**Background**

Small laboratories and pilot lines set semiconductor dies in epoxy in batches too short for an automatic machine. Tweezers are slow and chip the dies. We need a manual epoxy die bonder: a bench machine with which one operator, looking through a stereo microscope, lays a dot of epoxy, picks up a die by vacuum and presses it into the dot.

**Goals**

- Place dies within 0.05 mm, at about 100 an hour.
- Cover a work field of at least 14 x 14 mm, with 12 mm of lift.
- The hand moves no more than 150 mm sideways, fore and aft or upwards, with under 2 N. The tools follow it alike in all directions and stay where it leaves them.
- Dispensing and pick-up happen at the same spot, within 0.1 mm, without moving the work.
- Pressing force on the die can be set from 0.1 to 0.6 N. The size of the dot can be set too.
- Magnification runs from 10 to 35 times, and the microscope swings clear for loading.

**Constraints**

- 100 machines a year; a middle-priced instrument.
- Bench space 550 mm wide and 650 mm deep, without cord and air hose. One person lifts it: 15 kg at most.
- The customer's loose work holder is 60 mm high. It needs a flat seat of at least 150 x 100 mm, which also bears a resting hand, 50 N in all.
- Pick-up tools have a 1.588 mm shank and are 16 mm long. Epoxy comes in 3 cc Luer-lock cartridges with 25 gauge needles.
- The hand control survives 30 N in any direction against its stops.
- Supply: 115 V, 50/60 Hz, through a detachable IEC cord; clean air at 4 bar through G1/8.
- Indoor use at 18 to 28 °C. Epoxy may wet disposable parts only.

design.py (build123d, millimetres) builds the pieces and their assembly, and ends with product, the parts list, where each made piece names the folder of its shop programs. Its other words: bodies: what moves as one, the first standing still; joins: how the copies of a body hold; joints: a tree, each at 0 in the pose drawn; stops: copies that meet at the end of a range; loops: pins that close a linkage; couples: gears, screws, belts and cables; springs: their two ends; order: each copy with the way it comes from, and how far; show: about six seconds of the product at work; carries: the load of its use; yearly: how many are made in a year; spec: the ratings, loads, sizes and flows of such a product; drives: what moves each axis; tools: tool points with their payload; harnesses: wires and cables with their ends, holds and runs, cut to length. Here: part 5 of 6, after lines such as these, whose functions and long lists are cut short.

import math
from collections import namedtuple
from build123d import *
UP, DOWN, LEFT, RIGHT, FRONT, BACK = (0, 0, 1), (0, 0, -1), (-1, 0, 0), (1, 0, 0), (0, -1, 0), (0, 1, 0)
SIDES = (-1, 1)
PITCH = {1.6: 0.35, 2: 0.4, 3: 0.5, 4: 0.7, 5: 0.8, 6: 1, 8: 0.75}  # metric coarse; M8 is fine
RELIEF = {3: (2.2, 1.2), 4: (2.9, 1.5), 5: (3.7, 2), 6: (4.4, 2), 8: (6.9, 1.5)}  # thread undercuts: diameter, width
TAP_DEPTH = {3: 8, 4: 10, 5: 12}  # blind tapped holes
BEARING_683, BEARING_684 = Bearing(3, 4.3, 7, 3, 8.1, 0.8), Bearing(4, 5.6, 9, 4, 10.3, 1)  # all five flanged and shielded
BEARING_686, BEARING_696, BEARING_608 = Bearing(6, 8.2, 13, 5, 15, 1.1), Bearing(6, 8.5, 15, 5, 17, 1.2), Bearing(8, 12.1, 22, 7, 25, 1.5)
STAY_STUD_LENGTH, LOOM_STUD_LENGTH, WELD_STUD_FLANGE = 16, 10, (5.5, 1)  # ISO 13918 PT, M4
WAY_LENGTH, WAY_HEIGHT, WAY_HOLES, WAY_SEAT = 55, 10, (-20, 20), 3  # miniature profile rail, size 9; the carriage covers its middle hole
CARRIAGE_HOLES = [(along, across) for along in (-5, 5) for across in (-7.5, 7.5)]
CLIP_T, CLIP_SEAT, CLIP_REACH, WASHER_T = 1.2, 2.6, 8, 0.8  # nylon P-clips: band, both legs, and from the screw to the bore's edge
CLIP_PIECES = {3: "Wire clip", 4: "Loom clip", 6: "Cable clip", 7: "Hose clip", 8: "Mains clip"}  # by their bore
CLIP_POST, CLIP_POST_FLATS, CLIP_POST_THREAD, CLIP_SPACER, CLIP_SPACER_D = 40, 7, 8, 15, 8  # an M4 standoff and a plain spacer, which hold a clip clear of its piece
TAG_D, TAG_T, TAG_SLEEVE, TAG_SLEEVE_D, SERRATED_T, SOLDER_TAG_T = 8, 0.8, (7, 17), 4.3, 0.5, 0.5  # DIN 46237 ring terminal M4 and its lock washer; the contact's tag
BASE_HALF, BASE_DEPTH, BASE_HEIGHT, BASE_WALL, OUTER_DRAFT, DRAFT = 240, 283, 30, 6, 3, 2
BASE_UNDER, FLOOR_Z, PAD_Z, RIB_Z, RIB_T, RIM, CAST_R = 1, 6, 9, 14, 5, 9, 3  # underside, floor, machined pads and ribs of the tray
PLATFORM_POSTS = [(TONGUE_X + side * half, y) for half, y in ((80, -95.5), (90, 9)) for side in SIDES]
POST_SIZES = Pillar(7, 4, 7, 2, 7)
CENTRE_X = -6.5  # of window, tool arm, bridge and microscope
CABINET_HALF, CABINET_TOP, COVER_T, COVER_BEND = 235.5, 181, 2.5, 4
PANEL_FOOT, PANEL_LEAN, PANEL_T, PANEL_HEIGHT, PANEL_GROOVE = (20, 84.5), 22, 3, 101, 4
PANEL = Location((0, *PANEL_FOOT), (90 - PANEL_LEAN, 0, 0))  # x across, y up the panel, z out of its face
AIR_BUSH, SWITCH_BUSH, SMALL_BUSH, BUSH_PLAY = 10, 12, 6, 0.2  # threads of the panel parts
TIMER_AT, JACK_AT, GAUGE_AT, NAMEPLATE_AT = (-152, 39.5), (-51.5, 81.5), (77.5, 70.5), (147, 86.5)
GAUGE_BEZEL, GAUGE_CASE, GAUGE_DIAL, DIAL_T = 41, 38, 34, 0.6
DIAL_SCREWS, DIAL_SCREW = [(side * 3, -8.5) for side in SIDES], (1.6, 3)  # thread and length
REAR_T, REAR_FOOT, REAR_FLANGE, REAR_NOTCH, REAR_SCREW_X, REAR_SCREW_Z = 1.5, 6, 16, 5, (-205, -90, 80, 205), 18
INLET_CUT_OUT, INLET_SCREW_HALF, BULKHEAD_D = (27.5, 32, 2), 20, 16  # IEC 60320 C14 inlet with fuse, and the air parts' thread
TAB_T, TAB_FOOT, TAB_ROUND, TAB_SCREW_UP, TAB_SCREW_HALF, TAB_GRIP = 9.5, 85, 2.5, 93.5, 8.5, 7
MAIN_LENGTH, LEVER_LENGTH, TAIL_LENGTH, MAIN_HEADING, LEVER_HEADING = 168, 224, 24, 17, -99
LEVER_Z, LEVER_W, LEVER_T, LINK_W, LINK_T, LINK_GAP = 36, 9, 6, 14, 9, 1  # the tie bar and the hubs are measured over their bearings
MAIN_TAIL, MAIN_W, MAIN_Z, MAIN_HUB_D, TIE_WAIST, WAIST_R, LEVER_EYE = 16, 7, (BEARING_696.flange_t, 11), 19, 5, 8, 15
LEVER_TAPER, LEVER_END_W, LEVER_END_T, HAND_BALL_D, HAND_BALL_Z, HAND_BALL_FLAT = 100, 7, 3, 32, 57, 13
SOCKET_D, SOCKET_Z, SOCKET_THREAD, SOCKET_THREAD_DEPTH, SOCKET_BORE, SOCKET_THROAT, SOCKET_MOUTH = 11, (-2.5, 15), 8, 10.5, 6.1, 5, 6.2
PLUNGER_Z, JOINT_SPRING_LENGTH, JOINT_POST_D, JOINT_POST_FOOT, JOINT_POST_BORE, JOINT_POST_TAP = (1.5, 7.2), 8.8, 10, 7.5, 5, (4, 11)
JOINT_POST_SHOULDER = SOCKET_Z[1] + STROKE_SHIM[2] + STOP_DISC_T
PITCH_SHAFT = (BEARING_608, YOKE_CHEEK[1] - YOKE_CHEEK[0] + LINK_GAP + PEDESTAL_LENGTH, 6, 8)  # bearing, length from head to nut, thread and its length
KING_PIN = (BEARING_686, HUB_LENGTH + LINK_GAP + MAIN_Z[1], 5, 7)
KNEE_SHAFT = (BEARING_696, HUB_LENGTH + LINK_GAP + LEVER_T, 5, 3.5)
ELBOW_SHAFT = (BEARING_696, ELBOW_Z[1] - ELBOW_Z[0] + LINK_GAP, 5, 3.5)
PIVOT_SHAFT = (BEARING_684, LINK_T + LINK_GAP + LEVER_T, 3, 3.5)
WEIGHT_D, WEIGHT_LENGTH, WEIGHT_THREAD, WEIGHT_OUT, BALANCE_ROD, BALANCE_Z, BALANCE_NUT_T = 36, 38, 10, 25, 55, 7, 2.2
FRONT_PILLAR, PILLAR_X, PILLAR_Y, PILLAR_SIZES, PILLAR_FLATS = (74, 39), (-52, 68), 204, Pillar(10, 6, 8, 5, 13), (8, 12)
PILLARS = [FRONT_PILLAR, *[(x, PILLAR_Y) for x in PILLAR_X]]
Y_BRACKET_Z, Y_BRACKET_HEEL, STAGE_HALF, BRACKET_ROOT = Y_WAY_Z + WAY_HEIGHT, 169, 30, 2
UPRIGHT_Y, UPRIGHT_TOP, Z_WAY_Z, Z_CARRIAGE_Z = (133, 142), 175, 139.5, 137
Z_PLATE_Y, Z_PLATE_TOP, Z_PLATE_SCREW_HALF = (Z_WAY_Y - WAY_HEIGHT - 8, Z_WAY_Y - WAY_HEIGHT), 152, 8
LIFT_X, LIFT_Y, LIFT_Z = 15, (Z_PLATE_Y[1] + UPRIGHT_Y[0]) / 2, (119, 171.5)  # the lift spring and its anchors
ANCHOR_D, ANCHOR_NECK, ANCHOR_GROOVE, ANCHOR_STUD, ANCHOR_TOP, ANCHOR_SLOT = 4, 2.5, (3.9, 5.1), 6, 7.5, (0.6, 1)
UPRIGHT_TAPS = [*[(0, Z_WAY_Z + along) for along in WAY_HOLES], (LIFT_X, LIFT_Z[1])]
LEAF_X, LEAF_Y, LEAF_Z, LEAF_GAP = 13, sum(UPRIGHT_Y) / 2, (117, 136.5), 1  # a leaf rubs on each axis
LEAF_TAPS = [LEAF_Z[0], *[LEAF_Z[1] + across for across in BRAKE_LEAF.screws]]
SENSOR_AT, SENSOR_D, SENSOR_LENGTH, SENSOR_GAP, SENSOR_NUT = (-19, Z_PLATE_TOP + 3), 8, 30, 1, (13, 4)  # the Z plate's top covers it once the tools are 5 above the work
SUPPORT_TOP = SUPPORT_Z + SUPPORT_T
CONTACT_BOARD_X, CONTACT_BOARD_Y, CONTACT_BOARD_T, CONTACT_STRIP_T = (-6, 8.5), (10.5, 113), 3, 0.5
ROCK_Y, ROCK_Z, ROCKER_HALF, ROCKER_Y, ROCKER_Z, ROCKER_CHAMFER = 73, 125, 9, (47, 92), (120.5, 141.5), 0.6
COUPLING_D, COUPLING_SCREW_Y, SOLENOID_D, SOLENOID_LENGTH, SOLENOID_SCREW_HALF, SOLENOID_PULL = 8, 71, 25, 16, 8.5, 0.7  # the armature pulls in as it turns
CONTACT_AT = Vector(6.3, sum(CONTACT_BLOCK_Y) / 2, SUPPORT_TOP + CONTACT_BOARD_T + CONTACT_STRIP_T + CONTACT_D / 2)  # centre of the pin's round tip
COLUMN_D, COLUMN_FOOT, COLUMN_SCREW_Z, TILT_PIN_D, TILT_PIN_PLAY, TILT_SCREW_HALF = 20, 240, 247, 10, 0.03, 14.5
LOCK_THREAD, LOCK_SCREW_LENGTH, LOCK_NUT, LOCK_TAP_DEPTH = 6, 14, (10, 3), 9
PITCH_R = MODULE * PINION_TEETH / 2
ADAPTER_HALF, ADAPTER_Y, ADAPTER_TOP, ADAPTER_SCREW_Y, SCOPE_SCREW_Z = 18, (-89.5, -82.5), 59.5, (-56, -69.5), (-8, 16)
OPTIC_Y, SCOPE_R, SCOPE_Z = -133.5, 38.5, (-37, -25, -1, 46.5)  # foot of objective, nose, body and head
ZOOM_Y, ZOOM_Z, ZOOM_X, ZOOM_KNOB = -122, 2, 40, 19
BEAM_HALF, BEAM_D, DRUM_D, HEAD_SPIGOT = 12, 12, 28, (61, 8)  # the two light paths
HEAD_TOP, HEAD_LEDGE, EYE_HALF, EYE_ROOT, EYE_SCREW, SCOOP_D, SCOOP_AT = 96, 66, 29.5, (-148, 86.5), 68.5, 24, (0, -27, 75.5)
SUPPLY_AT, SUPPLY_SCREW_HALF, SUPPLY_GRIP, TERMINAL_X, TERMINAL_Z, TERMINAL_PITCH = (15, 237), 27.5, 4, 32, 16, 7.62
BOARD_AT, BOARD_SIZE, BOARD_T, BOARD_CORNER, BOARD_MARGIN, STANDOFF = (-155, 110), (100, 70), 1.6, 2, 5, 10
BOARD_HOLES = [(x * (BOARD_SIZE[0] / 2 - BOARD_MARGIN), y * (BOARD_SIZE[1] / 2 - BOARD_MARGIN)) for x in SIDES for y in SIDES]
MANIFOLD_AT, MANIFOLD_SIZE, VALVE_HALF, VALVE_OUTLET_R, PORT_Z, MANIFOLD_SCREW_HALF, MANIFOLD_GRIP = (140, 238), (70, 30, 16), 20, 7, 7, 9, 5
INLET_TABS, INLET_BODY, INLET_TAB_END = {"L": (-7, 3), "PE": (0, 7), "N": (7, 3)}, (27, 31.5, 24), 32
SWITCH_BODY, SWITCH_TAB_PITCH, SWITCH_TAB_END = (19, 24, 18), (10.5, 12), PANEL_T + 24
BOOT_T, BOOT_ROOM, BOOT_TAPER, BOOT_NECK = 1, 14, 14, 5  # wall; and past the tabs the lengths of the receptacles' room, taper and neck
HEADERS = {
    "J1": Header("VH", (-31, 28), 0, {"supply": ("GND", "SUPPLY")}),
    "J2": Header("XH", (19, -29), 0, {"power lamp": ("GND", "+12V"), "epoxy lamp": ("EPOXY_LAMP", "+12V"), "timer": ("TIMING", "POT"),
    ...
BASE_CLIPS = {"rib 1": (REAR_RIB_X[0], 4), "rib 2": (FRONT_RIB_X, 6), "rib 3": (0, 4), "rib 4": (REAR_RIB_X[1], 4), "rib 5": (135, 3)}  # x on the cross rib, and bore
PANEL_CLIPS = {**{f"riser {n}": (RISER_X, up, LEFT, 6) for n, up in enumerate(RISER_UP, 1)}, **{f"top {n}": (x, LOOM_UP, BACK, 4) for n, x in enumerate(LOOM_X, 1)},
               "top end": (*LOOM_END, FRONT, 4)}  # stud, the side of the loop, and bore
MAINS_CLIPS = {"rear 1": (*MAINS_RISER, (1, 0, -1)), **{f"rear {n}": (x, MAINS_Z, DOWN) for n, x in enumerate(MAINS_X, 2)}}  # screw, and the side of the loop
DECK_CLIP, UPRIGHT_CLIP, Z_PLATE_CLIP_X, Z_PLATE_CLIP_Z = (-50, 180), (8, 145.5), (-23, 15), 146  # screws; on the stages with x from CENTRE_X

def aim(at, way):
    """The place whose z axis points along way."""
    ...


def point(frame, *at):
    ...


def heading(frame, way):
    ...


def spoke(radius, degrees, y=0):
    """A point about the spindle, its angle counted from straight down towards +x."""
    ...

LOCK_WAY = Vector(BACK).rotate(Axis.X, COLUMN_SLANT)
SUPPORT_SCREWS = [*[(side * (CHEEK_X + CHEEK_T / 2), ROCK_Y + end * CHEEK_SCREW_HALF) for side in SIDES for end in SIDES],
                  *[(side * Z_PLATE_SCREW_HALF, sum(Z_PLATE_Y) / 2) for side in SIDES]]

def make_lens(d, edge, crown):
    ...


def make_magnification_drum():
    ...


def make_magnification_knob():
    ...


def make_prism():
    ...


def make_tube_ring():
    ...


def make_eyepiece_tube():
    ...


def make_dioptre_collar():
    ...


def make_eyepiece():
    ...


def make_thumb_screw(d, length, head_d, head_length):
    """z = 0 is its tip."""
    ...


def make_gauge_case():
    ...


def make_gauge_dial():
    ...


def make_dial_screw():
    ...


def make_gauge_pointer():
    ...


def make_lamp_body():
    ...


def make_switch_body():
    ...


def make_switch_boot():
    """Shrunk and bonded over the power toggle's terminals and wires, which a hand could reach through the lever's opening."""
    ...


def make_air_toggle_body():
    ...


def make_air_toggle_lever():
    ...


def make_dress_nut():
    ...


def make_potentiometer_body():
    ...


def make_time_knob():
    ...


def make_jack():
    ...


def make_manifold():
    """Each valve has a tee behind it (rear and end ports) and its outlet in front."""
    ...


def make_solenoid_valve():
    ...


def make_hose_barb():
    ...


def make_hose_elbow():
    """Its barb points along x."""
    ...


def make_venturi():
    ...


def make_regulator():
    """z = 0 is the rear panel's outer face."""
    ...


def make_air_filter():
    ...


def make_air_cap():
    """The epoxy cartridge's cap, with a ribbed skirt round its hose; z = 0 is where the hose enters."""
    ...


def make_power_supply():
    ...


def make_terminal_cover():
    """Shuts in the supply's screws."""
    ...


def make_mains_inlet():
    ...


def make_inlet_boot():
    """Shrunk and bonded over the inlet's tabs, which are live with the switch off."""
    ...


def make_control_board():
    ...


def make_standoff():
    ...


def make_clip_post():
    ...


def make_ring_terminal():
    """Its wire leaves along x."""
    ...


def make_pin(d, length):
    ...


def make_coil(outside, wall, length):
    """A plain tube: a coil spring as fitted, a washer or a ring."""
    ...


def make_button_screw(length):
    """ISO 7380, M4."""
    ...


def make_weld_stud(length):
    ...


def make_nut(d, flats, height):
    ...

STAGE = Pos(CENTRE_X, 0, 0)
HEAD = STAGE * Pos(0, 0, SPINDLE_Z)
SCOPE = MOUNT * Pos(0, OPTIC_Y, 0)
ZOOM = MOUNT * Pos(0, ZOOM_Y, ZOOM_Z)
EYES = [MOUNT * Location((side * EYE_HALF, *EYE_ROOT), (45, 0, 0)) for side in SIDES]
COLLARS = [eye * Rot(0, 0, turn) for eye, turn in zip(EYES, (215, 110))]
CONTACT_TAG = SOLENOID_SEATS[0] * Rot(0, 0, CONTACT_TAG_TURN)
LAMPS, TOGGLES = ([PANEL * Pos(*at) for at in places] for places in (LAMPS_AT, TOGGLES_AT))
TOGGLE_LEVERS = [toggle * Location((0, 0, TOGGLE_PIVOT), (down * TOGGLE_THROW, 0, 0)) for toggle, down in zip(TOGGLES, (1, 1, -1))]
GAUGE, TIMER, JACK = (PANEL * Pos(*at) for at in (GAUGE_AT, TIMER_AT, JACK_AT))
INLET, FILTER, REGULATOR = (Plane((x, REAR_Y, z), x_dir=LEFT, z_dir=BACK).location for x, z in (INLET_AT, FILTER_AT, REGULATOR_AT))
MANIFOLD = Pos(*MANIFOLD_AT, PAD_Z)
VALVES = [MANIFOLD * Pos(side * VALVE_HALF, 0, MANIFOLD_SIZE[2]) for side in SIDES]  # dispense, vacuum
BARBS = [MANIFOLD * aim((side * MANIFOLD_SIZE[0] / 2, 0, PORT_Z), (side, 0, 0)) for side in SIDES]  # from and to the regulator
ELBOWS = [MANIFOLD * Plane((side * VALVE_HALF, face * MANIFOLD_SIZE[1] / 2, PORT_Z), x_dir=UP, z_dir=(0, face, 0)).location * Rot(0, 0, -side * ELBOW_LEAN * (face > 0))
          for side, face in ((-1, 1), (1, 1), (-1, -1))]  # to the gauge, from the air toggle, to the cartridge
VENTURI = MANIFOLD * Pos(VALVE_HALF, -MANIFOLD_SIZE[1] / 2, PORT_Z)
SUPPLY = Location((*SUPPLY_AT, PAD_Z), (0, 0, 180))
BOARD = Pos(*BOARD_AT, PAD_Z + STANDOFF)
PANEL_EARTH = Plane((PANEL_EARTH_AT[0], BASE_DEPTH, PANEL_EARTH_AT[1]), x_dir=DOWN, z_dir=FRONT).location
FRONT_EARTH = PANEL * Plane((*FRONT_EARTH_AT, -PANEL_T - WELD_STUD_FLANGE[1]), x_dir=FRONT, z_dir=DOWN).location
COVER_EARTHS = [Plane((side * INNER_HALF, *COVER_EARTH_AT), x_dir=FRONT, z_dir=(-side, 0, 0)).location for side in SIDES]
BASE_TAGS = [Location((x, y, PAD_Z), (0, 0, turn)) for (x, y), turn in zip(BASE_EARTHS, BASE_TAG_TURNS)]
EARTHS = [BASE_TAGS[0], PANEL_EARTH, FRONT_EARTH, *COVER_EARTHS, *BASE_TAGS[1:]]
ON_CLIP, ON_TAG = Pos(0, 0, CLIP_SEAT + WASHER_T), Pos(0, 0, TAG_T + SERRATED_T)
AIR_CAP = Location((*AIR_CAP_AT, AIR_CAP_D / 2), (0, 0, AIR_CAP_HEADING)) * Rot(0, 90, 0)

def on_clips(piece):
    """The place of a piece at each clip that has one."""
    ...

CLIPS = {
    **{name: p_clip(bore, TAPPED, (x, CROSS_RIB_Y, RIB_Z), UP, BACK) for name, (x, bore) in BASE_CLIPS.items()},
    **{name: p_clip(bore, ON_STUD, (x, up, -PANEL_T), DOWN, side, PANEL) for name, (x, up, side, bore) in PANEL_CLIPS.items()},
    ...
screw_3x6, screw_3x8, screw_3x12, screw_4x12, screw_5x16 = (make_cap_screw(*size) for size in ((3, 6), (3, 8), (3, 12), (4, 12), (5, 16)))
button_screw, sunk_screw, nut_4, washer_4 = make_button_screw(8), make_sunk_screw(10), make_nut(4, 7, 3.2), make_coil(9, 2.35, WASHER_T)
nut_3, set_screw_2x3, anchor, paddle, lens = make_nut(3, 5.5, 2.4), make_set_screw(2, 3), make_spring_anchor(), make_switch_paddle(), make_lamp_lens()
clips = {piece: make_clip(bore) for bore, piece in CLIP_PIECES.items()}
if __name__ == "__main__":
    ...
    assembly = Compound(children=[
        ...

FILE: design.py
        *[SCOPE * Pos(side * BEAM_HALF, 0, SCOPE_Z[3] + 34) * make_prism() for side in SIDES],  # Prism
        *[SCOPE * Pos(side * BEAM_HALF, 0, SCOPE_Z[3] - HEAD_SPIGOT[1]) * make_lens(BEAM_D, 3, 0.5) for side in SIDES],  # Tube lens
        ZOOM * make_magnification_drum(),  # Magnification drum-1
        *[ZOOM * aim((side * BEAM_HALF, 0, end * 9), (0, 0, end)) * make_lens(BEAM_D, 2, 1) for side in SIDES for end in SIDES],  # Drum lens
        *[ZOOM * aim((side * ZOOM_X, 0, 0), (side, 0, 0)) * make_magnification_knob() for side in SIDES],  # Magnification knob
        *[ZOOM * aim((side * (ZOOM_X + ZOOM_KNOB - 1), 0, 0), (side, 0, 0)) * make_lens(7, 1, 0.6) for side in SIDES],  # Knob cap
        *[eye * make_tube_ring() for eye in EYES],  # Tube ring
        *[eye * make_eyepiece_tube() for eye in EYES],  # Eyepiece tube
        *[collar * make_dioptre_collar() for collar in COLLARS],  # Dioptre collar
        *[eye * make_eyepiece() for eye in EYES],  # Eyepiece
        *[eye * Pos(0, 0, 89) * make_lens(18, 2, 1.5) for eye in EYES],  # Eye lens
        *[collar * aim((12, 0, EYE_SCREW), RIGHT) * make_thumb_screw(3, 11, 7, 2.5) for collar in COLLARS],  # Eyepiece thumb screw

        GAUGE * make_gauge_case(),  # Gauge case-1
        GAUGE * make_gauge_dial(),  # Gauge dial-1
        *[GAUGE * Pos(x, y, DIAL_T) * make_dial_screw() for x, y in DIAL_SCREWS],  # Dial screw
        GAUGE * Rot(0, 0, 225) * make_gauge_pointer(),  # Gauge pointer-1
        GAUGE * Pos(0, 0, 2.3) * make_pin(GAUGE_DIAL, 1),  # Gauge window-1
        GAUGE * Pos(0, 0, -PANEL_T - 4) * make_coil(GAUGE_CASE + 6, 3, 4),  # Gauge ring nut-1
        *[lamp * make_lamp_body() for lamp in LAMPS],  # Lamp body
        LAMPS[0] * lens,  # Epoxy lamp lens-1
        *[lamp * lens for lamp in LAMPS[1:]],  # Lamp lens
        *[lamp * Pos(0, 0, -PANEL_T - 1.8) * make_nut(SMALL_BUSH, 8, 1.8) for lamp in LAMPS],  # Lamp nut
        TOGGLES[0] * make_air_toggle_body(),  # Air toggle body-1
        TOGGLE_LEVERS[0] * make_air_toggle_lever(),  # Air toggle lever-1
        TOGGLES[0] * Rot(0, 0, 30) * make_nut(AIR_BUSH, 13, 2),  # Air toggle nut-1
        *[toggle * make_switch_body() for toggle in TOGGLES[1:]],  # Switch body
        TOGGLES[2] * make_switch_boot(),  # Switch boot-1
        *[place * paddle for place in TOGGLE_LEVERS[1:]],  # Switch paddle
        *[toggle * make_dress_nut() for toggle in TOGGLES[1:]],  # Dress nut
        TIMER * make_potentiometer_body(),  # Potentiometer body-1
        TIMER * Pos(0, 0, -6) * make_pin(3.17, 17),  # Potentiometer shaft-1
        TIMER * make_time_knob(),  # Time knob-1
        JACK * make_jack(),  # Jack-1
        *[place * make_nut(SMALL_BUSH, 8, 1.8) for place in (TIMER, JACK)],  # Panel nut

        MANIFOLD * make_manifold(),  # Manifold-1
        *[MANIFOLD * Pos(0, side * MANIFOLD_SCREW_HALF, MANIFOLD_GRIP) * screw_4x12 for side in SIDES],  # Manifold screw
        *[place * make_solenoid_valve() for place in VALVES],  # Solenoid valve
        *[place * make_hose_barb() for place in BARBS],  # Hose barb
        *[place * make_hose_elbow() for place in ELBOWS],  # Hose elbow
        VENTURI * make_venturi(),  # Venturi-1
        REGULATOR * make_regulator(),  # Regulator-1
        FILTER * make_air_filter(),  # Air filter-1
        *[place * make_nut(BULKHEAD_D, 20, 4) for place in (REGULATOR, FILTER)],  # Bulkhead nut
        AIR_CAP * make_air_cap(),  # Air cap-1
        SUPPLY * make_power_supply(),  # Power supply-1
        SUPPLY * make_terminal_cover(),  # Terminal cover-1
        *[SUPPLY * aim((side * SUPPLY_SCREW_HALF, 0, -SUPPLY_GRIP), DOWN) * screw_3x6 for side in SIDES],  # Supply screw
        INLET * make_mains_inlet(),  # Mains inlet-1
        INLET * make_inlet_boot(),  # Inlet boot-1
        *[INLET * Pos(side * INLET_SCREW_HALF, 0, 3) * sunk_screw for side in SIDES],  # Inlet screw
        *[INLET * Pos(side * INLET_SCREW_HALF, 0, -REAR_T - 2.4) * nut_3 for side in SIDES],  # Inlet nut
        *[place * Pos(0, 0, SERRATED_T) * make_ring_terminal() for place in EARTHS],  # Earth tag
        *[place * make_coil(8, 1.85, SERRATED_T) for place in EARTHS],  # Earth washer
        EARTHS[0] * ON_TAG * button_screw,  # Earth screw-1
        *[place * ON_TAG * make_button_screw(6) for place in BASE_TAGS[1:]],  # Bonding screw
        *[place * Pos(0, 0, -sheet) * make_pin(4, 10) for place, sheet in zip((PANEL_EARTH, *COVER_EARTHS), (REAR_T, COVER_T, COVER_T))],  # Earth stud
        *[place * ON_TAG * nut_4 for place in (PANEL_EARTH, *COVER_EARTHS, FRONT_EARTH)],  # Earth nut
        *[place * make_weld_stud(LOOM_STUD_LENGTH) for place in (*on_clips("Loom stud").values(), FRONT_EARTH * Pos(0, 0, -WELD_STUD_FLANGE[1]))],  # Loom stud
        *[place * make_clip_post() for place in on_clips("Clip post").values()],  # Clip post
        *[place * make_coil(CLIP_SPACER_D, 1.85, CLIP_SPACER) for place in on_clips("Clip spacer").values()],  # Clip spacer
        *[place * clips["Wire clip"] for place in on_clips("Wire clip").values()],  # Wire clip
        *[place * clips["Loom clip"] for place in on_clips("Loom clip").values()],  # Loom clip
        *[place * clips["Cable clip"] for place in on_clips("Cable clip").values()],  # Cable clip
        *[place * clips["Hose clip"] for place in on_clips("Hose clip").values()],  # Hose clip
        *[place * clips["Mains clip"] for place in on_clips("Mains clip").values()],  # Mains clip
        *[place * washer_4 for place in on_clips("Clip washer").values()],  # Clip washer
        *[place * make_button_screw(10) for place in on_clips("Clip screw").values()],  # Clip screw
        *[place * button_screw for place in on_clips("Post screw").values()],  # Post screw
        *[place * make_button_screw(25) for place in on_clips("Spacer screw").values()],  # Spacer screw
        *[place * nut_4 for place in on_clips("Clip nut").values()],  # Clip nut
        *[BOARD * Pos(x, y, -STANDOFF) * make_standoff() for x, y in BOARD_HOLES],  # Standoff
        BOARD * make_control_board(),  # Control board-1
        *[BOARD * Pos(x, y, BOARD_T) * screw_3x6 for x, y in BOARD_HOLES],  # Board screw
    ])


# ---- The product
def copies(piece, *numbers):
    return [f"{piece}-{n}" for n in numbers]


def run(piece, first, last):
    return copies(piece, *range(first, last + 1))


def one(*pieces):
    return [f"{piece}-1" for piece in pieces]


def pair(*pieces):
    return [name for piece in pieces for name in run(piece, 1, 2)]

def rings(bearing, *numbers):
    return copies(f"{bearing} bearing inner", *numbers) + copies(f"{bearing} bearing outer", *numbers)


def lever_pivots(n):
    """What is clamped to the hand lever (1) or the short link (2)."""
    return [*[f"{piece}-{n}" for piece in ("Hub nut", "Pivot shaft", "Link spacer", "Pivot nut")], *run("Hub bearing inner", 2 * n - 1, 2 * n), *run("Link bearing inner", 2 * n - 1, 2 * n)]


def made(material, finish, *pieces):
    return {piece: {"folder": piece.lower().replace(" ", "_"), "material": material, "finish": finish} for piece in pieces}


def standard(name, *pieces, **more):
    return {piece: {"bought": name, **more} for piece in pieces}


def unit(name, material, finish, grams, *threads, **more):
    return {"bought": name, "material": material, "finish": finish, "grams": grams, **({"threads": list(threads)} if threads else {}), **more}


def ball_bearing(piece, number, bearing, grams):
    name = f"flanged ball bearing F{number}ZZ, {bearing.bore} x {bearing.outside} x {bearing.width}"
    return {f"{piece} bearing {ring}": unit(name, "bearing steel", "ground steel", round(share * grams, 2)) for ring, share in (("inner", 0.3), ("outer", 0.7))}


def thread(male, d, pitch, start, end):
    """Between two points, or two heights on the z axis."""
    start, end = ([0, 0, at] if isinstance(at, (int, float)) else list(at) for at in (start, end))
    return {"male": male, "d": d, "pitch": pitch, "from": start, "to": end}


def put(names, way=None, travel=40, **more):
    return {"put": [names] if isinstance(names, str) else names, **({"from": list(way), "travel": travel} if way else {}), **more}


def group(name, *steps):
    return {"group": name, "steps": list(steps)}


def joint(name, kind, on, moves, at, axis, limits=None, **more):
    return {"name": name, "type": kind, "on": on, "moves": moves, "at": list(at), "axis": list(axis), **({"range": list(limits)} if limits else {}), **more}


def lead(x, y, z, seconds, **more):
    return {"move": {"x": x, "y": y, "z": z, **more}, "seconds": seconds}


def visit(x, y):
    """Over a place, down onto the work, and up past the height sensor."""
    return [lead(x, y, 5, 0.4), lead(x, y, -3.1, 0.4, touchdown=0.3), lead(x, y, 5, 0.4, touchdown=0)]


def at_clip(name):
    """The copies at a clip, from its foot to its screw or nut."""
    return [f"{piece}-{list(on_clips(piece)).index(name) + 1}" for piece in CLIPS[name].pieces]


def clip_steps(*names, layers=(-3, -2, -1)):
    """Clips that face one way are closed round their harness, and get their washers and screws or nuts."""
    return [put([at_clip(name)[layer] for name in names], heading(CLIPS[names[0]].seat, UP), 30) for layer in layers]


def clip_feet(*names):
    """The step that puts what these clips stand on."""
    return clip_steps(*names, layers=(0,))[0]


def earth_steps(tag, fastener):
    return [put(name, heading(EARTHS[tag - 1], UP), 20) for name in (f"Earth washer-{tag}", f"Earth tag-{tag}", fastener)]


def held(*names):
    return {name: {"by": at_clip(name)[-3], "at": point(seat, -CLIP_REACH - bore / 2, 0, CLIP_T + bore / 2), "along": heading(seat, BACK)}
            for name, (bore, seat, _) in CLIPS.items() if name in names}


def boot_neck(copy, frame, tab_end):
    return {"by": copy, "at": point(frame, 0, 0, -tab_end - BOOT_ROOM - BOOT_TAPER - BOOT_NECK / 2), "along": heading(frame, UP), "after": copy}


def solenoid_tie(d, degrees, along):
    """A tie round the solenoid's case, for a wire or hose of this size."""
    return {"tie": "Rotary solenoid case-1", "at": point(HEAD, *spoke((SOLENOID_D + d) / 2, degrees, ROCKER_Y[1] + along)), "along": FRONT}


def end_on(copy, by, frame, at, out, **more):
    return {"on": copy, "by": by, "at": point(frame, *at), "out": heading(frame, Vector(out).normalized()), **more}


def terminals(copy, by, frame, pins, out, **more):
    """An end whose wires each have their own terminal: at named places, or at places numbered from 1."""
    pins = pins if isinstance(pins, dict) else dict(enumerate(pins, 1))
    middle = sum((Vector(at) for at in pins.values()), Vector()) / len(pins)
    return end_on(copy, by, frame, middle, out, pins={str(pin): point(frame, *at) for pin, at in pins.items()}, **more)


def supply_forks(**screws):
    """Under the supply's screws, which count from 0: live, neutral, earth, minus, plus."""
    return terminals("Power supply-1", "fork", SUPPLY, {pin: (TERMINAL_X, TERMINAL_PITCH * (n - 2), TERMINAL_Z) for pin, n in screws.items()}, RIGHT, row=UP)


def earth_ring(tag, copy):
    seat = EARTHS[tag - 1]
    return end_on(copy, "ring M4", seat, (TAG_SLEEVE[1], 0, SERRATED_T + 2 * TAG_T), RIGHT, row=heading(seat, UP), drawn=f"Earth tag-{tag}")


def plugs(*references):
    return {reference: {"board": "Control board-1", "ref": reference} for reference in references}


def board_pins(part):
    """The control board's pins that a part hangs on, each with its net."""
    return [(f"{reference}.{pin}", net) for reference, header in HEADERS.items()
            for pin, (name, net) in enumerate(((name, net) for name, nets in header.parts.items() for net in nets), 1) if name == part]


def wires_to(part, size, amps, *colours, pins=(1, 2)):
    return [[net, start, f"{part}.{pin}", f"{size} {colour}", amps] for (start, net), colour, pin in zip(board_pins(part), colours, pins)]


def hose(size, start, end):
    return {"kind": f"clear PU hose {size[0]}x{size[1]}", "d": size[0], "from": start, "to": end}


def earth_lead(name, after, base_tag, far_end, *way):
    """One wire from a screw of its own in the base."""
    return {"name": f"{name} earth", "after": after, "ends": {"base": earth_ring(base_tag, "Base-1"), "far": far_end},
            "runs": [["base", *way, "far"]], "wires": [["PE", "base.PE", "far.PE", EARTH_WIRE]]}


def behind(x, up, depth):
    """A point behind the front panel's face."""
    return point(PANEL, x, up, -depth)


ALLOY, SHEET = "aluminium 6061-T6", "aluminium 5052-H32"
GREY, BLACK, WHITE = "#5c5853 paint", "#1c1c20 anodised aluminium", "#e6e5df paint"
MICROSCOPE = "stereo microscope 6.5x to 40x with inclined binocular head and 10x eyepieces"
SOLENOID = "rotary solenoid 25 x 16, 45 degrees, spring return, shaft cross-drilled 1.5, 12 V 3 W, with silicone leads"
WAY = "profile rail and carriage miniature 9, standard, 55 long, 1.86 kN"
PRESSURE_GAUGE = "panel pressure gauge 1 1/2 inch, 0 to 30 psi, back entry"
LAMP = "panel indicator lamp 6 mm, LED, 12 V DC"
SWITCH = "paddle toggle switch M12, on-off, DPST, 6 A 250 V"
AIR_TOGGLE = "pneumatic toggle valve 3/2, M10 bush"
POTENTIOMETER = "rotary potentiometer 13 mm, 100k linear, shaft 3.17, M6"
POWER_SUPPLY = "enclosed power supply 12 V 25 W, 2.1 A, 78 x 51 x 28, with terminal cover, input 115 V, 50/60 Hz"
MICROSCOPE_FIXED = [*one("Microscope body", "Microscope nose", "Objective ring", "Objective lens", "Binocular head", "Head thumb screw"),
                    *pair("Prism", "Tube lens", "Tube ring", "Eyepiece tube", "Dioptre collar", "Eyepiece", "Eye lens", "Eyepiece thumb screw")]
MICROSCOPE_DRUM = ["Magnification drum-1", *pair("Magnification knob", "Knob cap"), *run("Drum lens", 1, 4)]
TOGGLE_UNITS = [one("Air toggle body", "Air toggle lever"), *[[f"Switch body-{n}", f"Switch paddle-{n}"] for n in (1, 2)]]
TOGGLE_WAYS = [heading(lever, UP) for lever in TOGGLE_LEVERS]
FOCUS_FEED = -math.radians(PITCH_R)  # mm of slide for a degree of the knob
MAINS_WIRE, EARTH_WIRE, HEAD_WIRE, MAINS_AMPS = "AWG18 600 V", "AWG18 600 V green-yellow", "AWG28 silicone", 0.3
LOOM_STUDS = run("Loom stud", 1, len(PANEL_CLIPS) + 1)  # the last earths the front panel

PIECES = {
    **made("aluminium A356", "#4a4541 paint", "Base"),
    **made(SHEET, GREY, "Left cover", "Right cover", "Rear panel"),
    **made(SHEET, "#cfd0cb paint", "Front panel"),
    **made(ALLOY, "#4d4a47 paint", "Bridge", "Rear post", "Microscope bracket"),
    **made(ALLOY, "#8e1f2a paint", "Nameplate"),
    **made(ALLOY, "#b9929b anodised aluminium", "Adapter"),
    **made(ALLOY, "aluminium", "Platform", "Platform post", "Cross rail", "Panel stay", "Nut plate", "Hand lever", "Deck pillar", "Deck block", "Contact block", "Manifold"),
    **made(ALLOY, BLACK, "Pedestal", "Yoke", "Main link", "Short link", "Tie bar", "Joint post", "Stop disc", "Deck", "X plate", "Y bracket", "Z plate", "Tool support", "Pivot cheek", "Rocker",
           "Arm sleeve", "Tool arm", "Needle holder", "Focus arm", "Focus slide"),
    **made("stainless steel 17-4PH", "stainless steel", "Pitch shaft", "King pin", "Knee shaft", "Elbow shaft", "Pivot shaft", "Ball stud", "Spindle", "Tilt pin"),  # bar bought aged to H900
    **made("stainless steel 303", "stainless steel", "Hub spacer", "Pitch spacer", "Spring anchor", "Coupling", "Focus pinion"),
    **made("stainless steel 304", "stainless steel", "Feed tube"),
    **made("alloy steel 42CrMo4", "blackened steel", "Tilt post"),  # bar bought hardened and tempered
    **made("free-cutting steel 11SMnPb30", "blackened steel", "Lock hub", "Lock lever"),
    **made("free-cutting steel 11SMnPb30", "zinc steel", "Balance weight"),
    **made("bronze CuSn12", "bronze", "Ball socket", "Pinion bush"),
    **made("phosphor bronze", "bronze", "Drag leaf", "Brake leaf"),
    **made("brass C260", "nickel", "Contact pin"),  # its tip is gilded
    **made("brass C260", "gold", "Contact strip"),
    **made("brass C360", "#33322c blackened brass", "Focus rack"),
    **made("brass C360", "brass", "Gib"),
    **made("phenolic laminate", "#8c7a66 plastic", "Contact board"),
    **made("acetal (POM)", "#38373a plastic", "Joint plunger"),
    **made("PA12", "#38373a plastic", "Focus knob"),
    **made("FR4", "green", "Control board"),

    **standard("ISO4762 M2x12", "Platform screw", "Holder screw", finish="stainless steel"),
    **standard("ISO4762 M2x16", "Tab screw", finish="stainless steel"),
    **standard("ISO4762 M3x6", "Drag leaf screw", "Solenoid screw", "Supply screw", "Board screw"),
    **standard("ISO4762 M3x8", "Way screw", "Carriage screw"),
    **standard("ISO4762 M3x12", "Rack screw", "Adapter screw"),
    **standard("ISO4762 M3x8", "Tilt pin screw", finish="stainless steel"),
    **standard("ISO4762 M4x12", "Bridge screw", finish="stainless steel"),
    **standard("ISO4762 M4x12", "Joint post screw", "Microscope screw", "Manifold screw"),
    **standard("ISO4762 M4x16", "Stay screw"),
    **standard("ISO4762 M5x16", "Cross rail screw", "Rear post screw", "Pedestal screw", "Deck block screw", "Deck screw"),
    **standard("ISO4762 M5x25", "Bracket screw"),
    **standard("ISO7380 M4x6", "Bonding screw"),
    **standard("ISO7380 M4x8", "Cover screw", "Rear panel screw", "Earth screw", "Post screw"),
    **standard("ISO7380 M4x10", "Clip screw"),
    **standard("ISO7380 M4x25", "Spacer screw"),
    **standard("ISO10642 M3x10", "Support screw", "Inlet screw"),
    **standard("ISO10642 M3x8", "Contact board screw"),
    **standard("ISO4026 M1.6x3", "Tool screw"),
    **standard("ISO4026 M2x3", "Coupling screw", "Contact pin screw"),
    **standard("ISO4026 M3x4", "Needle screw"),
    **standard("ISO4026 M3x5", "Index screw"),
    **standard("ISO4026 M3x8", "Heel screw", "Gib screw"),
    **standard("ISO4026 M3x12", "Focus stop screw", "Focus knob screw"),
    **standard("ISO4026 M4x6", "Tilt post screw"),
    **standard("ISO4026 M4x16", "Hand ball screw"),
    **standard("ISO4026 M6x14", "Lock screw"),
    **standard("ISO4032 M3", "Pivot nut", "Inlet nut"),
    **standard("ISO4032 M3", "Force rod nut", finish="blackened steel"),
    **standard("ISO4032 M4", "Earth nut", "Clip nut", "Stay nut"),
    **standard("ISO7089 M4", "Clip washer", "Stay washer"),
    **standard("ISO10511 M3", "Force nut", finish="blackened steel"),
    **standard("ISO7040 M5", "King nut"),
    **standard("ISO7040 M6", "Pitch nut"),
    **standard("ISO4035 M4", "Balance nut"),
    **standard("ISO4035 M5", "Hub nut"),
    **standard("ISO4035 M6", "Lock nut", finish="blackened steel"),
    **standard("ROD M3x35", "Force rod", finish="blackened steel"),
    **standard("ROD M4x55", "Balance rod"),
    **standard("ISO2338 3x24", "Rocker shaft"),
    **standard("ISO2338 2x16", "Index pin"),
    **standard("ISO2338 1.5x8", "Drive pin"),
    **standard("ISO2338 5x14", "Tab dowel"),
    **standard("BALL 1.588", "Gallery plug"),
    **standard("INSERT M3x4", "Knob insert"),
    **standard("STUD M4x10", "Earth stud"),
    **standard("FOOT 12x3", "Foot"),
    **ball_bearing("Rocker", 683, BEARING_683, 0.5),
    **ball_bearing("Link", 684, BEARING_684, 1.1),
    **ball_bearing("King", 686, BEARING_686, 3),
    **ball_bearing("Hub", 696, BEARING_696, 4.3),
    **ball_bearing("Pitch", 608, BEARING_608, 13),

    "Way rail": unit(WAY, "bearing steel", "ground steel", 21),
    "Way carriage": unit(WAY, "bearing steel", "ground steel", 16, *[thread(False, 3, 0.5, (x, y, WAY_HEIGHT), (x, y, WAY_HEIGHT - 3)) for x, y in CARRIAGE_HOLES]),
    "Hand ball": unit("phenolic ball handle 1 1/4 inch, tapped M4", "phenolic plastic", "polished black plastic", 23, thread(False, 4, 0.7, -HAND_BALL_FLAT, 1)),
    "Joint ball": unit("half-drilled precision ball 6 mm, hole 2.5 x 4, hardened", "stainless steel 440C", "polished steel", 0.7),
    "Contact knob": unit("half-drilled brass ball 5.5 mm for 2 mm wire", "brass", "nickel", 0.6),
    "Joint spring": unit("compression spring 0.56 x 4.6, free length 11.1, 2.2 N/mm", "stainless spring steel 301", "stainless steel", 0.3),
    "Force spring": unit("compression spring 0.5 x 5, free length 13, 0.9 N/mm", "spring steel", "blackened steel", 0.3),
    "Relief spring": unit("compression spring 0.3 x 4.8, free length 10.5, 0.16 N/mm", "stainless spring steel 301", "stainless steel", 0.05),
    "Lift spring": unit("extension spring 0.55 x 7, free length 22, 0.15 N/mm, initial tension 1 N, with loops", "stainless spring steel 301", "stainless steel", 0.8, flexible=True),
    "Link spacer": unit("bearing shim washer 4.1 x 5.6 x 1", "stainless steel 304", "stainless steel", 0.09),
    "Elbow shim": unit("bearing shim washer 6.1 x 8.5 x 1", "stainless steel 304", "stainless steel", 0.2),  # the one in the fork is lapped like a spacer
    "Stroke shim": unit("shim ring 8 x 14 x 0.5, steel, DIN 988", "steel", "bright steel", 0.4),
    "Panel stud": unit("weld stud M4 x 16, ISO 13918 PT, aluminium AlMg3", "aluminium", "aluminium", 0.5, thread(True, 4, 0.7, 2, STAY_STUD_LENGTH)),
    "Loom stud": unit("weld stud M4 x 10, ISO 13918 PT, aluminium AlMg3", "aluminium", "aluminium", 0.35, thread(True, 4, 0.7, 2, LOOM_STUD_LENGTH)),
    "Rocker shim": unit("bearing shim washer 3.1 x 4.3 x 0.5", "stainless steel 304", "stainless steel", 0.03),
    "Wave washer": unit("wave spring washer for bearing 6000, 25.6 x 21.4 x 0.25, 23 N", "spring steel", "bright steel", 0.3, flexible=True),
    "Rotary solenoid case": unit(SOLENOID, "steel and copper", "zinc steel", 37, *[thread(False, 3, 0.5, (side * SOLENOID_SCREW_HALF, 0, 0), (side * SOLENOID_SCREW_HALF, 4, 0)) for side in SIDES]),
    "Rotary solenoid shaft": unit(SOLENOID, "steel", "steel", 6),
    "Height sensor": unit("inductive sensor M8 x 30, flush, 2 mm on all metals, NPN, open at rest, 10 to 30 V, with cable", "brass", "nickel", 9, thread(True, SENSOR_D, 1, 0, -SENSOR_LENGTH)),
    "Sensor nut": unit("panel nut M8 x 1", "brass", "nickel", 3.2, thread(False, SENSOR_D, 1, 0, SENSOR_NUT[1])),
    "Needle": unit("dispensing needle 25 G, 0.5 x 0.25 x 12.7, metal Luer-lock hub", "stainless steel 304", "stainless steel", 1.9),
    "Pick-up tool": unit("vacuum pick-up tool 1.588 x 16, conical tip 0.5 x 0.25", "tungsten carbide", "steel", 0.3),

    "Microscope body": unit(MICROSCOPE, "aluminium", WHITE, 400, *[thread(False, 4, 0.7, (0, ADAPTER_Y[0] - OPTIC_Y, z), (0, ADAPTER_Y[0] - OPTIC_Y - 11, z)) for z in SCOPE_SCREW_Z]),
    "Microscope nose": unit(MICROSCOPE, "aluminium", WHITE, 90),
    "Objective ring": unit(MICROSCOPE, "aluminium", "black paint", 65),
    "Objective lens": unit(MICROSCOPE, "glass", "clear", 35),
    "Binocular head": unit(MICROSCOPE, "aluminium", WHITE, 330),
    "Head thumb screw": unit(MICROSCOPE, "brass", "black plastic", 4),
    "Prism": unit(MICROSCOPE, "glass", "clear", 22),
    "Tube lens": unit(MICROSCOPE, "glass", "clear", 1),
    "Drum lens": unit(MICROSCOPE, "glass", "clear", 0.7),
    "Magnification drum": unit(MICROSCOPE, "aluminium", "black paint", 70),
    "Magnification knob": unit(MICROSCOPE, "ABS", "#262626 plastic", 19),
    "Knob cap": unit(MICROSCOPE, "brass", "brass", 0.4),
    "Tube ring": unit(MICROSCOPE, "aluminium", "black paint", 3),
    "Eyepiece tube": unit(MICROSCOPE, "aluminium", WHITE, 32),
    "Dioptre collar": unit(MICROSCOPE, "aluminium", "black paint", 28),
    "Eyepiece": unit(MICROSCOPE, "aluminium", "#26262a paint", 35),
    "Eye lens": unit(MICROSCOPE, "glass", "clear", 2),
    "Eyepiece thumb screw": unit(MICROSCOPE, "brass", "black paint", 1.4),

    "Gauge case": unit(PRESSURE_GAUGE, "steel and brass", "chrome", 55, thread(True, GAUGE_CASE, 1, -1, -22),
                       *[thread(False, DIAL_SCREW[0], 0.35, (x, y, 0), (x, y, -DIAL_SCREW[1])) for x, y in DIAL_SCREWS]),
    "Gauge dial": unit(PRESSURE_GAUGE, "aluminium", "white paint", 1.5),
    "Dial screw": unit(PRESSURE_GAUGE, "brass", "bronze", 0.07, thread(True, DIAL_SCREW[0], 0.35, 0, -DIAL_SCREW[1])),
    "Gauge pointer": unit(PRESSURE_GAUGE, "aluminium", "black paint", 0.1),
    "Gauge window": unit(PRESSURE_GAUGE, "acrylic", "clear", 1),
    "Gauge ring nut": unit("gauge mounting ring M38 x 1", "aluminium", "aluminium", 4, thread(False, GAUGE_CASE, 1, 0, 4)),
    "Lamp body": unit(LAMP, "brass", "blackened brass", 2.5, thread(True, SMALL_BUSH, 0.5, 0, -16)),
    "Epoxy lamp lens": unit(LAMP, "PC", "#19e6a0 plastic", 0.2),
    "Lamp lens": unit(LAMP, "PC", "#2a2422 plastic", 0.2),
    "Lamp nut": unit("panel nut M6 x 0.5", "brass", "nickel", 0.4, thread(False, SMALL_BUSH, 0.5, 0, 1.8)),
    "Air toggle body": unit(AIR_TOGGLE, "brass", "#6e5a48 tarnished brass", 35, thread(True, AIR_BUSH, 1, -PANEL_T, 3)),
    "Air toggle lever": unit(AIR_TOGGLE, "PA6", "white plastic", 0.6),
    "Air toggle nut": unit("panel nut M10 x 1", "brass", "#6e5a48 tarnished brass", 1, thread(False, AIR_BUSH, 1, 0, 2)),
    "Switch body": unit(SWITCH, "thermoset plastic", "black plastic", 22, thread(True, SWITCH_BUSH, 1, -PANEL_T, 3)),
    "Switch paddle": unit(SWITCH, "PA6", "black plastic", 0.5),
    "Switch boot": unit("adhesive-lined heat-shrink insulating boot for a switch body 19 x 24", "polyolefin", "black plastic", 4.5),
    "Dress nut": unit("dress nut M12 x 1", "brass", "chrome", 2, thread(False, SWITCH_BUSH, 1, 0, 3)),
    "Potentiometer body": unit(POTENTIOMETER, "zinc steel", "zinc steel", 6, thread(True, SMALL_BUSH, 0.5, -PANEL_T, 2.5)),
    "Potentiometer shaft": unit(POTENTIOMETER, "brass", "nickel", 1),
    "Time knob": unit("push-on control knob 8 mm for a 3.17 shaft", "ABS", "black plastic", 0.7),
    "Jack": unit("jack socket 3.5 mm, mono, panel, long neck", "brass and PA6", "nickel", 1.5, thread(True, SMALL_BUSH, 0.5, -PANEL_T, 3)),
    "Panel nut": unit("panel nut M6 x 0.5", "brass", "nickel", 0.4, thread(False, SMALL_BUSH, 0.5, 0, 1.8)),

    "Solenoid valve": unit("miniature solenoid valve 3/2, closed at rest, manifold mount M5, 12 V 0.7 W", "brass", "nickel", 60, thread(True, 5, 0.8, 0, -4)),
    "Hose barb": unit("hose barb M5 for 1.6 bore, with seal", "brass", "brass", 1.7, thread(True, 5, 0.8, 0, -4)),
    "Hose elbow": unit("adjustable elbow hose barb M5 for 1.6 bore, with seal", "brass", "brass", 3.2, thread(True, 5, 0.8, 0, -4)),
    "Venturi": unit("vacuum ejector M5, nozzle 0.5, -60 kPa", "aluminium", "aluminium", 7, thread(True, 5, 0.8, (0, 0, 0), (0, 4, 0))),
    "Regulator": unit("miniature pressure regulator 0 to 2 bar, relieving, panel mount M16", "aluminium", "aluminium", 70, thread(True, BULKHEAD_D, 1, -REAR_T, 8)),
    "Air filter": unit("bulkhead air filter 5 micron, G1/8 inlet, M16", "aluminium", "aluminium", 30, thread(True, BULKHEAD_D, 1, -REAR_T, 9), thread(False, 9.73, 0.907, 9, 0)),
    "Bulkhead nut": unit("panel nut M16 x 1", "brass", "nickel", 5, thread(False, BULKHEAD_D, 1, 0, 4)),
    "Air cap": unit("air cap for a 3 cc epoxy cartridge, twist lock with O-ring", "PP", "#35c4b5 plastic", 2.5),
    "Power supply": unit(POWER_SUPPLY, "aluminium", "aluminium", 170,
                         *[thread(False, 3, 0.5, (side * SUPPLY_SCREW_HALF, 0, 0), (side * SUPPLY_SCREW_HALF, 0, 2.5)) for side in SIDES]),
    "Terminal cover": unit(POWER_SUPPLY, "PC", "clear", 1.3),
    "Inlet boot": unit("adhesive-lined heat-shrink insulating boot for a body 27 x 31.5", "polyolefin", "black plastic", 6.5),
    "Mains inlet": unit("IEC appliance inlet C14, 10 A, with fuse T1.6A, screwed, 4.8 mm tabs", "PA6", "black plastic", 18),
    "Earth tag": unit("insulated ring terminal DIN 46237 4-1, for 0.5 to 1 mm2", "copper and PVC", "tinned", 0.7),
    "Contact tag": unit("solder tag M3, bare", "brass", "tinned", 0.2),
    "Earth washer": unit("serrated lock washer M4, DIN 6798 A", "spring steel", "zinc steel", 0.15),
    **{piece: unit(f"nylon P-clip {bore} mm, 10 wide, M4, black", "PA6", "black plastic", round(0.35 + 0.05 * bore, 2), flexible=True) for bore, piece in CLIP_PIECES.items()},
    "Clip post": unit("male-female hexagon standoff M4 x 40 + 8, 7 across flats, aluminium", "aluminium", "aluminium", 4.6,
                      thread(True, 4, 0.7, -RELIEF[4][1], -CLIP_POST_THREAD), thread(False, 4, 0.7, CLIP_POST, CLIP_POST - CLIP_POST_THREAD)),
    "Clip spacer": unit("aluminium round spacer M4 x 15, plain, outside 8", "aluminium", BLACK, 1.4),
    "Standoff": unit("brass board pillar M3 x 10 with stud", "brass", "brass", 2.2, thread(True, 3, 0.5, 0, -6), thread(False, 3, 0.5, STANDOFF, STANDOFF - 6)),
}
PIECES["Drag leaf"]["flexible"] = PIECES["Brake leaf"]["flexible"] = True

# Threads by which two made pieces screw together
for name, threads in {
    "Base": [*[thread(False, 4, 0.7, (x, y, BASE_HEIGHT), (x, y, BASE_HEIGHT - (TAP_DEPTH[4] if y < 0 else BASE_WALL))) for x, y in PLATFORM_POSTS],
             *[thread(False, 6, 1, (x, y, PAD_Z), (x, y, BASE_UNDER)) for x, y in PILLARS]],
    "Platform post": [thread(True, 4, 0.7, 0, -POST_SIZES.stud_length)],
    "Deck pillar": [thread(True, 6, 1, 0, -PILLAR_SIZES.stud_length)],
    **{shaft: [thread(True, size, PITCH[size], -grip, -grip - length)]
       for shaft, (_, grip, size, length) in (("Pitch shaft", PITCH_SHAFT), ("King pin", KING_PIN), ("Knee shaft", KNEE_SHAFT), ("Elbow shaft", ELBOW_SHAFT), ("Pivot shaft", PIVOT_SHAFT))},
    "Balance weight": [thread(False, 4, 0.7, 0, WEIGHT_THREAD)],
    "Main link": [thread(False, 4, 0.7, *[(depth - MAIN_TAIL, 0, BALANCE_Z) for depth in (0, TAP_DEPTH[4])])],
    "Hand lever": [thread(False, 4, 0.7, (LEVER_LENGTH, 0, HAND_BALL_Z - HAND_BALL_FLAT - LEVER_Z), (LEVER_LENGTH, 0, LEVER_T - LEVER_END_T))],
    "Ball socket": [thread(False, SOCKET_THREAD, 0.75, SOCKET_Z[1], SOCKET_Z[1] - SOCKET_THREAD_DEPTH)],
    "Joint post": [thread(True, SOCKET_THREAD, 0.75, JOINT_POST_SHOULDER, JOINT_POST_FOOT)],
    "Spring anchor": [thread(True, 3, 0.5, 0, -ANCHOR_STUD)],
    "Y bracket": [*[thread(False, 3, 0.5, (x, UPRIGHT_Y[0], z), (x, UPRIGHT_Y[1], z)) for x, z in UPRIGHT_TAPS],
                  *[thread(False, 3, 0.5, (-STAGE_HALF - LEAF_GAP, LEAF_Y, z), (TAP_DEPTH[3] - STAGE_HALF - LEAF_GAP, LEAF_Y, z)) for z in LEAF_TAPS],
                  thread(False, 4, 0.7, *[(UPRIGHT_CLIP[0], y, UPRIGHT_CLIP[1]) for y in reversed(UPRIGHT_Y)])],
    "Z plate": [thread(False, 3, 0.5, *[(LIFT_X, y, LIFT_Z[0]) for y in reversed(Z_PLATE_Y)]),
                *[thread(False, 3, 0.5, (x, y, SUPPORT_TOP), (x, y, SUPPORT_TOP + TAP_DEPTH[3])) for x, y in SUPPORT_SCREWS[4:]]],
    "Tilt post": [thread(False, LOCK_THREAD, PITCH[LOCK_THREAD], LOCK_WAY * COLUMN_D / 2, LOCK_WAY * (TILT_PIN_D / 2 - 1))],
}.items():
    PIECES[name]["threads"] = threads

# Mains, 115 V: from the inlet and its T1.6A fuse both poles pass the power toggle to the supply, sleeved, along the top of the cabinet and apart from all 12 V wires.
MAINS_HARNESS = {
    "name": "Mains", "after": at_clip("stay")[-3],
    "ends": {"inlet": terminals("Mains inlet-1", "spade 4.8", INLET, {pin: (*at, -INLET_TAB_END) for pin, at in INLET_TABS.items()}, DOWN),
             "toggle": terminals("Switch body-2", "spade 4.8", TOGGLES[2], {pole + row: (across * SWITCH_TAB_PITCH[0] / 2, up * SWITCH_TAB_PITCH[1] / 2, -SWITCH_TAB_END)
                                                                            for across, pole in zip(SIDES, "LN") for up, row in zip(SIDES, "12")}, DOWN),
             "supply": supply_forks(L=0, N=1), "base": earth_ring(1, "Base-1")},
    "holds": {**held(*MAINS_CLIPS, "stay"), "inlet boot": boot_neck("Inlet boot-1", INLET, INLET_TAB_END), "toggle boot": boot_neck("Switch boot-1", TOGGLES[2], SWITCH_TAB_END)},
    "runs": [["inlet", 20, "inlet boot", 80, (-84, 204, 45), (-97, 205, 20), "base"],
             {"via": ["inlet boot", 130, (-78, 206, 78), (-76, 224, 95), (-58, 262, 98), "rear 1"], "cover": "sleeve"},
             {"via": ["supply", 110, (-48, 251, 32), (-52, 264, 62), "rear 1"], "cover": "sleeve"},
             {"via": ["rear 1", 76, "rear 2", 86, "rear 3", 104, "rear 4", 150, (216, 210, 151), (216, 130, 155), "stay", 74, (214, 101, 98), "toggle boot", 19, "toggle"], "cover": "sleeve"}],
    "wires": [*[[net, start, end, f"{MAINS_WIRE} {colour}", MAINS_AMPS] for pole, colour in (("L", "black"), ("N", "white"))
                for net, start, end in ((pole, f"inlet.{pole}", f"toggle.{pole}1"), (f"{pole}_SWITCHED", f"toggle.{pole}2", f"supply.{pole}"))],
              ["PE", "inlet.PE", "base.PE", EARTH_WIRE]],
}

# Earth: the inlet has a screw of its own in the base, and so have the supply, both panels and both covers. The rings' seats and studs are masked from paint,
# and a serrated washer under each ring cuts the oxide. A cover's lead lets it stand off far enough for a spanner to reach its nut.
EARTH_LEADS = [
    earth_lead("Supply", "Earth tag-7", 7, supply_forks(PE=2), 40),
    earth_lead("Front panel", "Earth tag-3", 8, earth_ring(3, LOOM_STUDS[-1]), 115, (-166, 44, 28), (-176, 36, 75)),
    earth_lead("Rear panel", "Earth tag-2", 6, earth_ring(2, "Earth stud-1"), 60, (-124, 264, 25)),
    *[earth_lead(cover, f"Earth tag-{n + 7}", n + 7, earth_ring(n + 2, f"Earth stud-{n}"), 150, *[(side * x, y, z) for x, y, z in ((211, 220, 15), (212, 196, 38), (218, 204, 70))])
      for n, side, cover in zip((2, 3), SIDES, ("Left cover", "Right cover"))],
]

# 12 V from the supply (2.1 A at most) to the control board, and from the board to both valves; it lies behind the cross rib, out of the pantograph's reach.
# All that hangs on the board lies behind its 750 mA resettable fuse. No two of its plugs are alike.
BASE_LOOM = {
    "name": "Base loom", "after": at_clip("rib 1")[-3],
    "ends": {**plugs("J1", "J4"), "supply": supply_forks(minus=3, plus=4),
             **{part: terminals(valve, "spade 2.8", place, [(side * 4, 0, 36) for side in SIDES], UP) for part, valve, place in zip(HEADERS["J4"].parts, pair("Solenoid valve"), VALVES)}},
    "holds": held(*BASE_CLIPS),
    "runs": [{"via": ["supply", 78, (-50, 220, 23), (-72, 200, 19), "rib 2", 59, "rib 1", 110, (-180, 184, 24), (-186, 164, 52), (-186, 146, 56), "J1"], "cover": "twisted"},
             {"via": ["J4", 100, (-128, 146, 50), (-126, 164, 45), (-116, 186, 22), "rib 2", 93, "rib 3", 89, "rib 4"], "cover": "ties"},
             {"via": ["rib 4", 125, (102, 200, 20), (102, 218, 35), (102, 228, 70), (110, 234, 86), "dispense valve"], "cover": "twisted"},
             {"via": ["rib 4", 48, "rib 5", 130, (162, 193, 32), (176, 216, 68), (170, 232, 86), "vacuum valve"], "cover": "twisted"}],
    "wires": [*wires_to("supply", "AWG18", 0.6, "blue", "red", pins=("minus", "plus")),
              *wires_to("dispense valve", "AWG22", 0.06, "yellow", "red"), *wires_to("vacuum valve", "AWG22", 0.06, "violet", "red")],
}

# The front panel is wired on the bench, and has one plug. Its loom crosses above window and gauge.
PANEL_LOOM = {
    "name": "Panel loom", "after": at_clip("riser 1")[-3],
    "ends": {"J2": {**plugs("J2")["J2"], "after": "Stay nut-1"},
             **{f"{name} lamp": terminals(lamp, "solder", place, [(side * 2, 0, -21) for side in SIDES], DOWN) for name, lamp, place in zip(("epoxy", "chip", "power"), run("Lamp body", 1, 3), LAMPS)},
             "timer": terminals("Potentiometer body-1", "solder", TIMER, [(x, 0, -PANEL_T - 14) for x in (0, 4)], DOWN),
             "jack": terminals("Jack-1", "solder", JACK, [(0, side * 4, -PANEL_T - 13) for side in SIDES], DOWN),
             "bypass": terminals("Switch body-1", "spade 4.8", TOGGLES[1], [(-SWITCH_TAB_PITCH[0] / 2, side * SWITCH_TAB_PITCH[1] / 2, -SWITCH_TAB_END) for side in SIDES], DOWN)},
    "holds": held(*PANEL_CLIPS),
    "runs": [{"via": ["J2", 105, (-136, 76, 60), (-135, 42, 74), "riser 1", 37, "riser 2", 78, behind(-122, 80, 8), "top 1", 117, behind(CENTRE_X, TAB_SCREW_UP, 16),
                      "top 2", 71, behind(GAUGE_AT[0], 96, 9), "top 3", 61, "top end"], "cover": "ties"},
             ["riser 1", 50, behind(-137, 36, 20), behind(-144, 39, 29), "timer"],
             ["riser 2", 85, behind(-148, 76, 16), behind(-180, 83, 33), "epoxy lamp"],
             ["riser 2", 60, behind(-134, 78, 20), behind(-125, 83, 33), "chip lamp"],
             ["top 1", 50, behind(-64, 92, 20), behind(-58, 86, 30), "jack"],
             ["top end", 75, behind(186, 65, 18), behind(204, 69, 33), "power lamp"],
             ["top end", 95, behind(176, 58, 22), behind(175, 44, 50), behind(173, 30, 56), "bypass"]],
    "wires": [*wires_to("epoxy lamp", "AWG24", 0.015, "yellow", "red"), *wires_to("chip lamp", "AWG24", 0.015, "orange", "red"), *wires_to("power lamp", "AWG24", 0.015, "blue", "red"),
              *wires_to("timer", "AWG24", 0.003, "violet", "grey"), *wires_to("jack", "AWG24", 0.001, "pink", "blue"), *wires_to("bypass", "AWG22", 0.001, "brown", "red")],
}

# Four limp wires arch from the deck to the Z plate, and take up X, Y and Z; three go on to the rocker in loose bows, which hardly load it.
# The touchdown contact runs through strip, pin, block, sleeve and rocker, whose seats are left bare of anodising, to the solder tag.
HEAD_LOOM = {
    "name": "Head loom", "after": at_clip("deck wires")[-3],
    "ends": {**plugs("J3"), "solenoid": end_on("Rotary solenoid case-1", "lead", HEAD, spoke(SOLENOID_D / 2, -45, ROCKER_Y[1] + 12), spoke(1, -45), row=BACK, pitch=1.2),
             "contact tag": end_on("Contact tag-1", "solder", CONTACT_TAG, (0, -8, 0), DOWN),
             "contact strip": end_on("Contact strip-1", "solder", STAGE, (CONTACT_AT.X, CONTACT_BOARD_Y[1] - 3, CONTACT_AT.Z - 0.5), (-1, 0.2, 0.2), after="Contact strip-1")},
    "holds": {**held("deck wires", "head wires"), "tie": solenoid_tie(1.2, -68, 8)},
    "runs": [{"via": ["J3", 98, (-104, 106, 54), (-72, 128, 62), "deck wires", 120, (-72, 132, 115), (-72, 122, 148), (-55, 115, 155), "head wires"], "cover": "braid"},
             ["head wires", 34, (-29, 111, 128), (-22, 106, 123), "solenoid"], ["head wires", 45, (-20, 113, 123), "contact strip"],
             ["head wires", 27, (-25, 110, 131), "tie", 11, "contact tag"]],
    "wires": [*wires_to("solenoid", HEAD_WIRE, 0.25, "orange", "red"), *wires_to("contact tag", HEAD_WIRE, 0.002, "blue"), *wires_to("contact strip", HEAD_WIRE, 0.002, "grey")],
}
